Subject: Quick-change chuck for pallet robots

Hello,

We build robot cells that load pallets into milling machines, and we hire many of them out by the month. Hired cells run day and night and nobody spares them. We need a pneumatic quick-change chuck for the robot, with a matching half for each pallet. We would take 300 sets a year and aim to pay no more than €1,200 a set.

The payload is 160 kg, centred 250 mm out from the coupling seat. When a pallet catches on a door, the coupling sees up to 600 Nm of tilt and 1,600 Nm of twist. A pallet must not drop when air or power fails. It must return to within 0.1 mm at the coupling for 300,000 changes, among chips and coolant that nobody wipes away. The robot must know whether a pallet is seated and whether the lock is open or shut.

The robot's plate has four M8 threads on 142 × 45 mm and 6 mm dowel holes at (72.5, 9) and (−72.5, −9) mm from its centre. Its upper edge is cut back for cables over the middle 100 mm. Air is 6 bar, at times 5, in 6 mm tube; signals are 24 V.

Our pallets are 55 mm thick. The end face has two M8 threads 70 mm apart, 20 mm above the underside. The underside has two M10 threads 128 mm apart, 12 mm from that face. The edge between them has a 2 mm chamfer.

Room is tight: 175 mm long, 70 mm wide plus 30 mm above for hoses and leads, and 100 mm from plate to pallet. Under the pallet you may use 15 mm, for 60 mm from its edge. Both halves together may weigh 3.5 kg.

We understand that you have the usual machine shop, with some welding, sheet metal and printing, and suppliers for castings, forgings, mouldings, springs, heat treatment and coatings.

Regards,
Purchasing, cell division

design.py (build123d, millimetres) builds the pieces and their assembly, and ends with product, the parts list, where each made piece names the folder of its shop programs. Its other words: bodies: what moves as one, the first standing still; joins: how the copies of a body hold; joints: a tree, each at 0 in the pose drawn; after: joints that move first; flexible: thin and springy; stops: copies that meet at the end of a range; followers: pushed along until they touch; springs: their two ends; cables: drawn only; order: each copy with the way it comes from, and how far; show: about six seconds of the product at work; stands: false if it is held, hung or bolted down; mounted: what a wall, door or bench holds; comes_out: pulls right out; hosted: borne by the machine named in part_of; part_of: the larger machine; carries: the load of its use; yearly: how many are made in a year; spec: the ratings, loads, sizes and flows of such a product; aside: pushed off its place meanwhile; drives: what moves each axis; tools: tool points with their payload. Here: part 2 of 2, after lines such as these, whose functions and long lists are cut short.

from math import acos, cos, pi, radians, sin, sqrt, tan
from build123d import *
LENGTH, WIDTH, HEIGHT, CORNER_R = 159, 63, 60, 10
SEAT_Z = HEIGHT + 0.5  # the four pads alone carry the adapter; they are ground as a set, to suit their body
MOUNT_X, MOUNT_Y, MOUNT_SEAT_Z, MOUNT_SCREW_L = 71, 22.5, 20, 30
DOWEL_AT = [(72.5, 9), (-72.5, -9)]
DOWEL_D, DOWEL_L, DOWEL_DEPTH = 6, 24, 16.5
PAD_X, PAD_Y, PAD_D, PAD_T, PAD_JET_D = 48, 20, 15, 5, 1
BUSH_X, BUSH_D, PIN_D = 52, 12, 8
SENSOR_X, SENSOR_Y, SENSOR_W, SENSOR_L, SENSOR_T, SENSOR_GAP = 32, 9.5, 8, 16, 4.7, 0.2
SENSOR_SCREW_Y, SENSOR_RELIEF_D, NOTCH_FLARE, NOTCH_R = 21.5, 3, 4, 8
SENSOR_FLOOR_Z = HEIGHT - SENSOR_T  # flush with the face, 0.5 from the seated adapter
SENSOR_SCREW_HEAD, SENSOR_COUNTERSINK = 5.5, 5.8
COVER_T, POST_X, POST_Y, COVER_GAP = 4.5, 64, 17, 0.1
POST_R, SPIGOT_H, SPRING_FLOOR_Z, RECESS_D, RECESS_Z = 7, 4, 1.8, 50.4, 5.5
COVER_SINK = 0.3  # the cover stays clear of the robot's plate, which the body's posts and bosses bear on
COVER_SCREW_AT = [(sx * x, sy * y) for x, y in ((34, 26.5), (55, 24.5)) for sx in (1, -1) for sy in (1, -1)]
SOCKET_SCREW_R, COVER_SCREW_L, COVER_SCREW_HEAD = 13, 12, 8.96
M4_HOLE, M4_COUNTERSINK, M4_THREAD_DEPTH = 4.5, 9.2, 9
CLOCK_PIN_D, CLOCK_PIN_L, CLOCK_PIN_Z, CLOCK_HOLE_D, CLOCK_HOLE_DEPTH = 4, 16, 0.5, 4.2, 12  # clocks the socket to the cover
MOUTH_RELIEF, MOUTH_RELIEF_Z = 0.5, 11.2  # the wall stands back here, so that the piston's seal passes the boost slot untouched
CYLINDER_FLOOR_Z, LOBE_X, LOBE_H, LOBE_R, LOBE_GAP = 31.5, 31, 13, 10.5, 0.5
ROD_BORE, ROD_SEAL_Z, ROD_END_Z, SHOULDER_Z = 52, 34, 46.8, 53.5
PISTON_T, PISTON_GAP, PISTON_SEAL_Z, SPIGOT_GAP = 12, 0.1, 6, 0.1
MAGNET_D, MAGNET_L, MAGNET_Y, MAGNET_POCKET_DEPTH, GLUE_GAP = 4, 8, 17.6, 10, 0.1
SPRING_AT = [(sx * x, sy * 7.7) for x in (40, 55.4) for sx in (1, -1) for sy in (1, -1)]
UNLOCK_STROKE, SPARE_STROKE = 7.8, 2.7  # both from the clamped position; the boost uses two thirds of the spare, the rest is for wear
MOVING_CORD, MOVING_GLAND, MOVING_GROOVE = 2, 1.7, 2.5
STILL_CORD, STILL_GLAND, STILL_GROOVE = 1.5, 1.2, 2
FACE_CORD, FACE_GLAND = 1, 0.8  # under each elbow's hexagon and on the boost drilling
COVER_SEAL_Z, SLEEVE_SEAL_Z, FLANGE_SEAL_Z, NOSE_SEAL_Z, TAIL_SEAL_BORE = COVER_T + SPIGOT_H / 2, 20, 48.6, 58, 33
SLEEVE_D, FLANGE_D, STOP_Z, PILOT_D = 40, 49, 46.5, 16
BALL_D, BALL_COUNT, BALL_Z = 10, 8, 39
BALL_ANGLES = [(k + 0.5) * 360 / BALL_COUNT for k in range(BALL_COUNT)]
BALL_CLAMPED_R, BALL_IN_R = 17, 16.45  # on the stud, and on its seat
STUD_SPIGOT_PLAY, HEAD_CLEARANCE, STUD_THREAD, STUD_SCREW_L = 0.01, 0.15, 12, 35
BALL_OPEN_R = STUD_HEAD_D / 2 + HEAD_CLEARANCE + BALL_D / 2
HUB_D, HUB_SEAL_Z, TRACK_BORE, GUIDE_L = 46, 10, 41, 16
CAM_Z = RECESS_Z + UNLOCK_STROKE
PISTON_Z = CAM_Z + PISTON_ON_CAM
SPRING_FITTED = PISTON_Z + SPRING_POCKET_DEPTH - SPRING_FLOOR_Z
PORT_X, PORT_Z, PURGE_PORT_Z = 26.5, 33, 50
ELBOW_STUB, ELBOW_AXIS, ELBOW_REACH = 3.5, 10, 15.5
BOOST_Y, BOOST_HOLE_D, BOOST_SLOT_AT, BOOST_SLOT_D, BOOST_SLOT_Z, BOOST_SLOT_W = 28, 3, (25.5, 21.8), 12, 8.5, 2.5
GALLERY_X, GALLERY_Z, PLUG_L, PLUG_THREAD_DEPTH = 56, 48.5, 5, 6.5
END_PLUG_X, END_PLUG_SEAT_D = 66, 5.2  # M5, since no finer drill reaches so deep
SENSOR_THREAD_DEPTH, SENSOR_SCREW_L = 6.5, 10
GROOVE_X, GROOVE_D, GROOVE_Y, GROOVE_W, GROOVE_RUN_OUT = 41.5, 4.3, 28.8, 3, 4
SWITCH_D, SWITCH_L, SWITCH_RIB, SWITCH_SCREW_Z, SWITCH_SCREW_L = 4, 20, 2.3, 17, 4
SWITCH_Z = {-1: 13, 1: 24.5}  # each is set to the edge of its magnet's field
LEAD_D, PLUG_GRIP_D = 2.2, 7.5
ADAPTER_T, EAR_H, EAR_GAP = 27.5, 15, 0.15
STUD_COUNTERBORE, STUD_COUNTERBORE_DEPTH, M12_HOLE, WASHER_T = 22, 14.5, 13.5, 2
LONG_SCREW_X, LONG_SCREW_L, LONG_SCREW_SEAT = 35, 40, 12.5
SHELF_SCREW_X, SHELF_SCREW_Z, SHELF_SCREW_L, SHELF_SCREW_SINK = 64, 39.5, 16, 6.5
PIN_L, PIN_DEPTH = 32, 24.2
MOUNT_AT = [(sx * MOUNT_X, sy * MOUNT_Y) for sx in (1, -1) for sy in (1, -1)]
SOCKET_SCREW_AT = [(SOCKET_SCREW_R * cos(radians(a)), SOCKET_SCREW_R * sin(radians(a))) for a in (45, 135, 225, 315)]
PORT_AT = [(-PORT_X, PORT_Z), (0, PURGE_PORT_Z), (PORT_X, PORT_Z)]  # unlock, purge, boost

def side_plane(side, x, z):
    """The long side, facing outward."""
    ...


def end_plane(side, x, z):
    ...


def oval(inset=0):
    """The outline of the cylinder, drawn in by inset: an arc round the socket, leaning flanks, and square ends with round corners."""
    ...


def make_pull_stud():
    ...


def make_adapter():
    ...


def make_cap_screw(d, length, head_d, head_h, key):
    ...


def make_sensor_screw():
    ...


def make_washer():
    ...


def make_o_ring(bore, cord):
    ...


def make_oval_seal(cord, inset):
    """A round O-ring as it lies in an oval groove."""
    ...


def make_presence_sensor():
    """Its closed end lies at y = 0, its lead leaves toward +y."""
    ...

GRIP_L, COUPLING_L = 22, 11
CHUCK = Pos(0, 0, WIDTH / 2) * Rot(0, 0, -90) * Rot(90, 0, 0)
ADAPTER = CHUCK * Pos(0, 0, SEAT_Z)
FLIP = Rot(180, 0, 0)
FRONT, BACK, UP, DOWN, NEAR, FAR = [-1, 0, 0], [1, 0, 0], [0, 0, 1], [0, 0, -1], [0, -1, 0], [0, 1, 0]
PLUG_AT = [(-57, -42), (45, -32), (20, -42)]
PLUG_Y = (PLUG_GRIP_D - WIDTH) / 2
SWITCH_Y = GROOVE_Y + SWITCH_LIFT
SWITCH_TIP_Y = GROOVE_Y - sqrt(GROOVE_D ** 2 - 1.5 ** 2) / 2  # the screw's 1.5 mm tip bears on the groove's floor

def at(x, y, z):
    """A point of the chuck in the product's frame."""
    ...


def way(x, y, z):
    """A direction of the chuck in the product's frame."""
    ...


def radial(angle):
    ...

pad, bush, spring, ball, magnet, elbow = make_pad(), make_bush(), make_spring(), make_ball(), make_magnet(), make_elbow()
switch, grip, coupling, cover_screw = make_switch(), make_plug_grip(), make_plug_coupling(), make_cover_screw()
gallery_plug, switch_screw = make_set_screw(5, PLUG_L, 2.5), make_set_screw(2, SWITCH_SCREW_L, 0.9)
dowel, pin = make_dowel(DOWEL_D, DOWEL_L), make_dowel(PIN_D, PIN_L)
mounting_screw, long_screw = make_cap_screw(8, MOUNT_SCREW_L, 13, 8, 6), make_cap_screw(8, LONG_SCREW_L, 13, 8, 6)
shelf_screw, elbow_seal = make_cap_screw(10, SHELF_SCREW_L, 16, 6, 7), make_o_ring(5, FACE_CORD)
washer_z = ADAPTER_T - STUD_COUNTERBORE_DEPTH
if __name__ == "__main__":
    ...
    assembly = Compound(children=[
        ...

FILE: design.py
        *[CHUCK * Pos(x, y, SPRING_FLOOR_Z) * spring for x, y in SPRING_AT],  # Spring
        *[CHUCK * Rot(0, 0, a) * Pos(BALL_CLAMPED_R, 0, BALL_Z) * ball for a in BALL_ANGLES],  # Ball
        CHUCK * Pos(0, 0, PISTON_Z + PISTON_SEAL_Z) * make_oval_seal(MOVING_CORD, MOVING_GLAND / 2),  # Piston seal-1
        CHUCK * Pos(0, 0, COVER_SEAL_Z) * make_oval_seal(STILL_CORD, STILL_GLAND / 2 - MOUTH_RELIEF),  # Cover seal-1
        CHUCK * Pos(0, 0, ROD_SEAL_Z) * make_o_ring(51.5, MOVING_CORD),  # Rod seal-1
        CHUCK * Pos(0, 0, SLEEVE_SEAL_Z) * make_o_ring(36.5, MOVING_CORD),  # Sleeve seal-1
        CHUCK * Pos(0, 0, RECESS_Z - STILL_GLAND / 2) * make_o_ring(TAIL_SEAL_BORE, STILL_CORD),  # Tail seal-1
        CHUCK * Pos(0, 0, FLANGE_SEAL_Z) * make_o_ring(46.5, STILL_CORD),  # Flange seal-1
        CHUCK * Pos(0, 0, NOSE_SEAL_Z) * make_o_ring(42.5, STILL_CORD),  # Nose seal-1
        CHUCK * Pos(0, 0, CAM_Z + HUB_SEAL_Z) * make_o_ring(43.5, STILL_CORD),  # Hub seal-1
        *[CHUCK * Pos(x, y, COVER_SINK + (M4_COUNTERSINK - COVER_SCREW_HEAD) / 2) * FLIP * cover_screw for x, y in COVER_SCREW_AT + SOCKET_SCREW_AT],  # Cover screw
        *[CHUCK * Pos(x, y, MOUNT_SEAT_Z) * mounting_screw for x, y in MOUNT_AT],  # Mounting screw
        *[CHUCK * Pos(x, y, DOWEL_DEPTH - DOWEL_L) * dowel for x, y in DOWEL_AT],  # Dowel
        *[CHUCK * side_plane(s, x, GALLERY_Z).location * gallery_plug for s in (1, -1) for x in (GALLERY_X, -GALLERY_X)],  # Gallery plug
        *[CHUCK * end_plane(s, END_PLUG_X, GALLERY_Z).location * gallery_plug for s in (1, -1)],  # Gallery plug
        CHUCK * Pos(PORT_X, BOOST_Y, COVER_T + FACE_GLAND / 2) * make_o_ring(BOOST_HOLE_D, FACE_CORD),  # Boost seal-1
        *[CHUCK * side_plane(1, x, z).location * elbow for x, z in PORT_AT],  # Elbow
        *[CHUCK * side_plane(1, x, z).offset(FACE_GLAND / 2).location * elbow_seal for x, z in PORT_AT],  # Elbow seal
        *[CHUCK * Pos(s * GROOVE_X, SWITCH_Y, z) * switch for s, z in SWITCH_Z.items()],  # Switch
        *[CHUCK * Location((s * GROOVE_X, SWITCH_TIP_Y + SWITCH_SCREW_L, z + SWITCH_SCREW_Z), (-90, 0, 0)) * switch_screw for s, z in SWITCH_Z.items()],  # Switch screw
        CHUCK * Pos(SENSOR_X, SENSOR_Y, SENSOR_FLOOR_Z) * make_presence_sensor(),  # Presence sensor-1
        CHUCK * Pos(SENSOR_X, SENSOR_SCREW_Y, SENSOR_FLOOR_Z + SENSOR_T - (SENSOR_COUNTERSINK - SENSOR_SCREW_HEAD) / 2) * make_sensor_screw(),  # Sensor screw-1
        *[CHUCK * Pos(x, PLUG_Y, z) * FLIP * grip for x, z in PLUG_AT],  # Plug grip
        *[CHUCK * Pos(x, PLUG_Y, z - GRIP_L) * FLIP * coupling for x, z in PLUG_AT],  # Plug coupling
        ADAPTER * make_adapter(),  # Adapter-1
        ADAPTER * make_pull_stud(),  # Pull stud-1
        ADAPTER * Pos(0, 0, washer_z) * make_washer(),  # Stud washer-1
        ADAPTER * Pos(0, 0, washer_z + WASHER_T) * make_cap_screw(STUD_THREAD, STUD_SCREW_L, 18, 12, 10),  # Stud screw-1
        *[ADAPTER * Pos(s * BUSH_X, 0, PIN_DEPTH - PIN_L) * pin for s in (1, -1)],  # Pin
        *[ADAPTER * Pos(s * LONG_SCREW_X, 0, LONG_SCREW_SEAT) * FLIP * long_screw for s in (1, -1)],  # Long screw
        *[ADAPTER * side_plane(-1, s * SHELF_SCREW_X, SHELF_SCREW_Z).offset(-SHELF_SCREW_SINK).location * shelf_screw for s in (1, -1)],  # Shelf screw
    ])


def copies(name, count, first=1):
    return [f"{name}-{k}" for k in range(first, first + count)]


def thread(male, d, pitch, start, end):
    return [{"male": male, "d": d, "pitch": pitch, "from": start, "to": end}]


def inlet(port):
    """A point in that elbow's tube socket."""
    x, z = PORT_AT[port]
    return at(x, WIDTH / 2 + ELBOW_AXIS, z - ELBOW_REACH + 3)


def hardened_pin(d, length):
    return {"bought": f"hardened dowel pin ISO 8734 {d} m6 x {length}, 60 HRC", "material": "bearing steel 100Cr6", "finish": "steel"}


def seal(size):
    return {"bought": size, "material": "rubber NBR", "finish": "black rubber"}


CHAMPAGNE = "#b8b492 anodised aluminium"
BALLS = [f"ball {k + 1}" for k in range(BALL_COUNT)]
OVAL_AREA = oval().area
PISTON_COPIES = ["Piston-1", "Cam ring-1", "Circlip-1", "Piston seal-1", "Hub seal-1", *copies("Magnet", 2)]
UNLOCKED = {**{copy: way(0, 0, -UNLOCK_STROKE) for copy in PISTON_COPIES},
            **{f"Ball-{k + 1}": [(BALL_OPEN_R - BALL_CLAMPED_R) * v for v in radial(a)] for k, a in enumerate(BALL_ANGLES)}}
STAND_OFF = 110  # how far the robot backs away from the pallet
BAR = 0.1  # N/mm2
PAYLOAD, LOAD_ARM, TILT, TWIST = 160, 250, 600, 1600
STUD_LOAD = 1000 * TILT / PAD_Y
UNLOCK_FORCE = round(6 * BAR * (OVAL_AREA - pi / 4 * ROD_BORE ** 2), -1)
BOOST_FORCE = round(6 * BAR * (OVAL_AREA - pi / 4 * SLEEVE_D ** 2), -1)

product = {
    "name": "Pneumatic pallet quick-change chuck",
    "yearly": 300,
    "part_of": "pallet-handling robot",
    "stands": False,
    "mounted": ["Body-1"],
    "pieces": {
        "Body": {"folder": "body", "material": "aluminium 7075-T6", "finish": CHAMPAGNE},
        "Cover": {"folder": "cover", "material": "aluminium 7075-T6", "finish": CHAMPAGNE},
        "Adapter": {"folder": "adapter", "material": "aluminium 7075-T6", "finish": CHAMPAGNE},
        "Piston": {"folder": "piston", "material": "aluminium 7075-T6", "finish": "dark grey anodised aluminium"},
        "Cam ring": {"folder": "cam_ring", "material": "bearing steel 100Cr6", "finish": "steel"},
        "Socket": {"folder": "socket", "material": "stainless steel 420", "finish": "stainless steel", "inside": "blackened steel"},
        "Pull stud": {"folder": "pull_stud", "material": "case-hardening steel 16MnCr5", "finish": "blackened steel"},
        "Pad": {"folder": "pad", "material": "stainless steel 420", "finish": "stainless steel"},
        "Bush": {"folder": "bush", "material": "stainless steel 420", "finish": "stainless steel"},
        "Spring": {"folder": "spring", "material": "spring steel", "finish": "steel"},
        "Label": {"folder": "label", "material": "PET", "finish": "white plastic"},
        "Ball": {"bought": f"BALL {BALL_D}", "finish": "stainless steel"},  # hardened, 58 HRC
        "Circlip": {"bought": "snap ring for shafts DIN 9927 46x1.5", "material": "spring steel", "finish": "blackened steel", "grams": 4, "flexible": True},
        "Magnet": {"bought": f"MAGNET {MAGNET_D}x{MAGNET_L}"},
        "Piston seal": seal("O-ring 98x2 NBR 70"),
        "Cover seal": seal("O-ring 100x1.5 NBR 70"),
        "Rod seal": seal("ORING 51.5x2"),
        "Sleeve seal": seal("ORING 36.5x2"),
        "Tail seal": seal("ORING 33x1.5"),
        "Flange seal": seal("ORING 46.5x1.5"),
        "Nose seal": seal("ORING 42.5x1.5"),
        "Hub seal": seal("ORING 43.5x1.5"),
        "Elbow seal": seal("ORING 5x1"),
        "Boost seal": seal("ORING 3x1"),
        "Cover screw": {"bought": f"ISO10642 M4x{COVER_SCREW_L}"},
        "Mounting screw": {"bought": f"ISO4762 M8x{MOUNT_SCREW_L}", "finish": "steel", "hosted": True},
        "Dowel": hardened_pin(DOWEL_D, DOWEL_L),
        "Clocking pin": hardened_pin(CLOCK_PIN_D, CLOCK_PIN_L),
        "Gallery plug": {"bought": f"ISO4026 M5x{PLUG_L}", "finish": "stainless steel"},
        "Elbow": {"bought": "push-in elbow fitting, M5 to 6 mm tube, 10 bar", "material": "brass", "finish": "nickel", "grams": 11,
                  "threads": thread(True, 5, 0.8, [0, 0, 0], [0, 0, -ELBOW_STUB])},
        "Switch": {"bought": "magnetic cylinder sensor for 4 mm C-slot, 24 V PNP 200 mA IP67", "material": "PA6", "finish": "dark grey plastic", "grams": 2,
                   "threads": thread(False, 2, 0.4, [0, SWITCH_RIB, SWITCH_SCREW_Z], [0, -SWITCH_D / 2, SWITCH_SCREW_Z])},
        "Switch screw": {"bought": f"ISO4026 M2x{SWITCH_SCREW_L}", "finish": "stainless steel"},
        "Presence sensor": {"bought": "flat inductive sensor 8 x 16 x 4.7, range 2 mm, 24 V PNP 200 mA IP67", "material": "brass", "finish": "nickel", "grams": 4},
        "Sensor screw": {"bought": f"countersunk cross-head screw ISO 7046 M3x{SENSOR_SCREW_L}", "material": "stainless steel 304", "finish": "stainless steel", "grams": 0.6,
                         "threads": thread(True, 3, 0.5, [0, 0, -1.3], [0, 0, -SENSOR_SCREW_L])},
        "Plug grip": {"bought": "moulded M8 sensor plug, 3 pins, 30 V 3 A", "material": "TPU", "finish": "black plastic", "grams": 2},
        "Plug coupling": {"bought": "moulded M8 sensor plug, 3 pins, 30 V 3 A", "material": "brass", "finish": "nickel", "grams": 3},
        "Stud washer": {"bought": "hardened washer ISO 7092 M12", "material": "steel", "finish": "blackened steel", "grams": 3},
        "Stud screw": {"bought": f"ISO4762 M{STUD_THREAD}x{STUD_SCREW_L}"},
        "Pin": hardened_pin(PIN_D, PIN_L),
        # The long screws clamp the pallet to the adapter's block, which takes nine tenths of the moment; the shelf takes the rest
        # Long and shelf screws go into the pallet, which is left out like the robot's plate
        "Long screw": {"bought": f"ISO4762 M8x{LONG_SCREW_L}", "finish": "steel", "hosted": True},
        "Shelf screw": {"bought": f"low-head cap screw DIN 7984 M10x{SHELF_SCREW_L}", "material": "steel", "finish": "zinc steel", "grams": 18, "hosted": True,
                        "threads": thread(True, 10, 1.5, [0, 0, 0], [0, 0, -SHELF_SCREW_L])},
    },
    "bodies": {
        "chuck": ["Body-1"],
        "piston": PISTON_COPIES,
        **{name: [f"Ball-{k + 1}"] for k, name in enumerate(BALLS)},
        "adapter": ["Adapter-1", "Pull stud-1", "Stud washer-1", "Stud screw-1", *copies("Pin", 2), *copies("Long screw", 2), *copies("Shelf screw", 2)],
    },
    "joins": [
        *[[copy, "Body-1", "press"] for copy in copies("Pad", 4) + copies("Bush", 2) + copies("Dowel", 2)],
        ["Clocking pin-1", "Cover-1", "press"],
        ["Circlip-1", "Cam ring-1", "snap"],  # it springs into its groove and sits tight on the root
        *[[copy, "Adapter-1", "press"] for copy in copies("Pin", 2)],
        *[[copy, "Piston-1", "glue"] for copy in copies("Magnet", 2)],
        ["Label-1", "Body-1", "glue"],
        *[[copy, "Body-1", "glue"] for copy in copies("Gallery plug", 6)],  # screwed in with anaerobic thread sealant
    ],
    # The lock's range is that with the adapter on; with no stud the piston runs on by SPARE_STROKE to the socket's flange
    "joints": [
        {"name": "lock", "type": "slide", "on": "chuck", "moves": "piston", "at": at(0, 0, PISTON_Z), "axis": FRONT, "range": [-UNLOCK_STROKE, 0]},
        *[{"name": name, "type": "slide", "on": "chuck", "moves": name, "at": list((CHUCK * Rot(0, 0, a) * Pos(BALL_CLAMPED_R, 0, BALL_Z)).position),
           "axis": radial(a), "range": [BALL_IN_R - BALL_CLAMPED_R, BALL_OPEN_R - BALL_CLAMPED_R]} for name, a in zip(BALLS, BALL_ANGLES)],
        {"name": "pallet", "type": "slide", "on": "chuck", "moves": "adapter", "at": at(0, 0, SEAT_Z), "axis": FRONT, "range": [0, STAND_OFF],
         "comes_out": True, "after": {"lock": -UNLOCK_STROKE}},
    ],
    "followers": [{"joint": name, "between": [f"Ball-{k + 1}", "Pull stud-1" if a < 180 else "Cam ring-1"], "toward": -1 if a < 180 else 1}
                  for k, (name, a) in enumerate(zip(BALLS, BALL_ANGLES))],
    "stops": [{"joint": "lock", "at": -UNLOCK_STROKE, "between": ["Cam ring-1", "Cover-1"]},
              {"joint": "lock", "at": 0, "between": ["Cam ring-1", "Ball-1"]},
              {"joint": "pallet", "at": 0, "between": ["Adapter-1", "Pad-1"]}],
    "springs": [{"copy": f"Spring-{k + 1}", "from": ["chuck", at(x, y, SPRING_FLOOR_Z)], "to": ["piston", at(x, y, SPRING_FLOOR_Z + SPRING_FITTED)]}
                for k, (x, y) in enumerate(SPRING_AT)],
    # The piston's air forces at 6 bar, to unlock and to boost; the springs add 1.03 kN when clamped and take 1.59 kN when open
    "drives": [{"joint": "lock", "by": ["Body-1", "Piston-1"], "rated": UNLOCK_FORCE, "peak": BOOST_FORCE, "speed": 50}],
    "tools": [{"on": "Adapter-1", "at": at(0, 0, SEAT_Z + ADAPTER_T), "payload_kg": PAYLOAD}],
    # Air, 6 bar (5 at least), from the robot's 5/3 valve with vented centre: unlock on Elbow-1, boost on Elbow-3; purge, about 300 l/min while it blows, on Elbow-2.
    # The purge starts before the lock opens and on each approach, and stops once the pallet is seated.
    # 24 V DC from the robot's input module, 200 mA at most a lead. Each lead has three cores: +24 V, 0 V and a PNP signal.
    #   Switch-1, lock open: first lead and plug. Switch-2, clamped: the second. Presence sensor-1, adapter seated: the third.
    # The valves and the stop button are the robot's; with air and power cut, the springs keep the lock shut.
    "cables": [
        *[{"d": LEAD_D, "finish": "grey plastic", "through": [
            ["chuck", at(s * GROOVE_X, SWITCH_Y, SWITCH_Z[s]), BACK], ["chuck", at(s * GROOVE_X, SWITCH_Y, -2), BACK],
            ["chuck", at(s * GROOVE_X, 12, -16), DOWN], ["chuck", at(x, -12, -17), DOWN], ["chuck", at(x, PLUG_Y, z), BACK]]}
          for s, (x, z) in zip((-1, 1), PLUG_AT)],
        {"d": LEAD_D, "finish": "grey plastic", "through": [
            ["chuck", at(SENSOR_X, SENSOR_Y + SENSOR_L + 2.5, SENSOR_FLOOR_Z + SENSOR_T / 2), UP], ["chuck", at(SENSOR_X + 1, 36, 57), UP],
            ["chuck", at(57, 53, 32), way(0.65, 0, -0.76)], ["chuck", at(85, 34, -14), way(0, -0.8, -0.6)],
            ["chuck", at(PLUG_AT[2][0] + 22, 4, -26), way(-0.87, -0.5, 0)], ["chuck", at(PLUG_AT[2][0], PLUG_Y, PLUG_AT[2][1]), BACK]]},
    ],
    # Cover, sensor, stud and long screws take medium threadlocker; seals, balls and cam are greased. M4 3 N m, M8 (12.9) 32 N m, M12 100 N m; a centre screw, if used, 40 N m.
    "order": [
        {"put": ["Body-1"]},
        {"put": copies("Gallery plug", 2), "from": UP, "travel": 10},
        {"put": copies("Gallery plug", 2, 3), "from": DOWN, "travel": 10},
        {"put": ["Gallery plug-5"], "from": NEAR, "travel": 20},
        {"put": ["Gallery plug-6"], "from": FAR, "travel": 20},
        {"put": copies("Dowel", 2), "from": BACK, "travel": 25},
        {"put": copies("Pad", 4) + copies("Bush", 2), "from": FRONT, "travel": 15},
        {"put": ["Rod seal-1"], "from": BACK, "travel": 45},
        {"group": "piston", "steps": [
            {"put": ["Cam ring-1"]},
            {"put": ["Hub seal-1"], "from": BACK, "travel": 20},
            {"put": ["Piston-1"], "from": BACK, "travel": 25},
            {"put": ["Circlip-1"], "from": BACK, "travel": 10},
            {"put": ["Piston seal-1"], "from": BACK, "travel": 15},
            {"put": copies("Magnet", 2), "from": FRONT, "travel": 15}]},
        {"group": "cover", "steps": [
            {"put": ["Cover-1"]},
            {"put": ["Clocking pin-1"], "from": FRONT, "travel": 15},
            {"put": ["Cover seal-1", "Tail seal-1"], "from": FRONT, "travel": 20}]},
        # The cartridge is closed and opened in a bench press. Its four screws keep the springs' force inside it, so it goes in and out of the body unloaded.
        {"group": "cartridge", "steps": [
            {"put": ["Socket-1"]},
            {"put": ["Flange seal-1"], "from": FRONT, "travel": 15},
            {"put": ["Nose seal-1"], "from": FRONT, "travel": 10},
            {"put": ["Sleeve seal-1"], "from": BACK, "travel": 25},
            *[{"put": [f"Ball-{k + 1}"], "from": radial(a), "travel": 15} for k, a in enumerate(BALL_ANGLES)],
            {"put": ["@piston"], "from": BACK, "travel": 50},
            {"put": copies("Spring", len(SPRING_AT)), "from": BACK, "travel": 40},
            {"put": ["@cover"], "from": BACK, "travel": 30},
            {"put": copies("Cover screw", len(SOCKET_SCREW_AT), len(COVER_SCREW_AT) + 1), "from": BACK, "travel": 20}]},
        {"put": ["Boost seal-1"], "from": BACK, "travel": 10},
        {"put": ["@cartridge"], "from": BACK, "travel": 75},
        {"put": copies("Cover screw", len(COVER_SCREW_AT)), "from": BACK, "travel": 20},
        {"put": copies("Elbow seal", 3), "from": UP, "travel": 5},
        {"put": copies("Elbow", 3), "from": UP, "travel": 10},
        {"put": copies("Switch", 2), "from": BACK, "travel": 50},
        {"put": copies("Switch screw", 2), "from": UP, "travel": 10},
        {"put": ["Presence sensor-1"], "from": FRONT, "travel": 10},
        {"put": ["Sensor screw-1"], "from": FRONT, "travel": 15},
        {"put": copies("Plug grip", 3) + copies("Plug coupling", 3), "from": UP, "travel": 20},
        {"put": ["Label-1"], "from": NEAR, "travel": 10},
        {"put": copies("Mounting screw", 4), "from": FRONT, "travel": 75},
        {"group": "adapter", "steps": [
            {"put": ["Adapter-1"]},
            {"put": ["Pull stud-1", *copies("Pin", 2), *copies("Long screw", 2)], "from": BACK, "travel": 70},
            {"put": ["Stud washer-1"], "from": FRONT, "travel": 20},
            {"put": ["Stud screw-1"], "from": FRONT, "travel": 55},
            {"put": copies("Shelf screw", 2), "from": DOWN, "travel": 30}]},
        {"put": ["@adapter"], "from": FRONT, "travel": 45, "aside": UNLOCKED},
    ],
    "show": [
        {"move": {"lock": -UNLOCK_STROKE}, "seconds": 0.6},
        {"move": {"pallet": STAND_OFF}, "seconds": 1.4},
        {"move": {"lock": 0}, "seconds": 0.9},
        {"move": {"lock": -UNLOCK_STROKE}, "seconds": 0.9},
        {"move": {"pallet": 0}, "seconds": 1.6},
        {"move": {"lock": 0}, "seconds": 0.6},
    ],
    "carries": [{"on": ["Adapter-1"], "newtons": 10 * PAYLOAD}],
    "spec": {
        "grams": 3000,
        "size": [None, LENGTH, None],
        "volts": 24,
        "mates": [["Body-1", "M5"], ["Pull stud-1", "M12"]],
        "loads": [{"in": "Body-1", "bar": 6}, {"on": "Pull stud-1", "newtons": STUD_LOAD, "way": FRONT},
                  {"on": "Adapter-1", "newtons": 1000 * TILT / LOAD_ARM, "way": DOWN, "at": at(0, 0, SEAT_Z + LOAD_ARM)},
                  {"on": "Pin-1", "newtons": round(1000 * TWIST / (2 * BUSH_X), -2), "way": DOWN}],
        "flows": [
            {"of": "air", "bar": 6, "in": inlet(0), "out": at(-PAD_X, 0, (PISTON_Z + PISTON_T + CYLINDER_FLOOR_Z) / 2 + LOBE_H), "bore": 1},
            {"of": "air", "bar": 6, "in": inlet(2), "out": at(PAD_X, 0, CAM_Z), "bore": 2},
            {"of": "air", "bar": 6, "in": inlet(1), "out": at(PAD_X, PAD_Y, SEAT_Z - 1), "bore": 0.8},
            {"of": "air", "bar": 6, "in": inlet(1), "out": at(-PAD_X, -PAD_Y, SEAT_Z - 1), "bore": 0.8},
        ],
    },
}
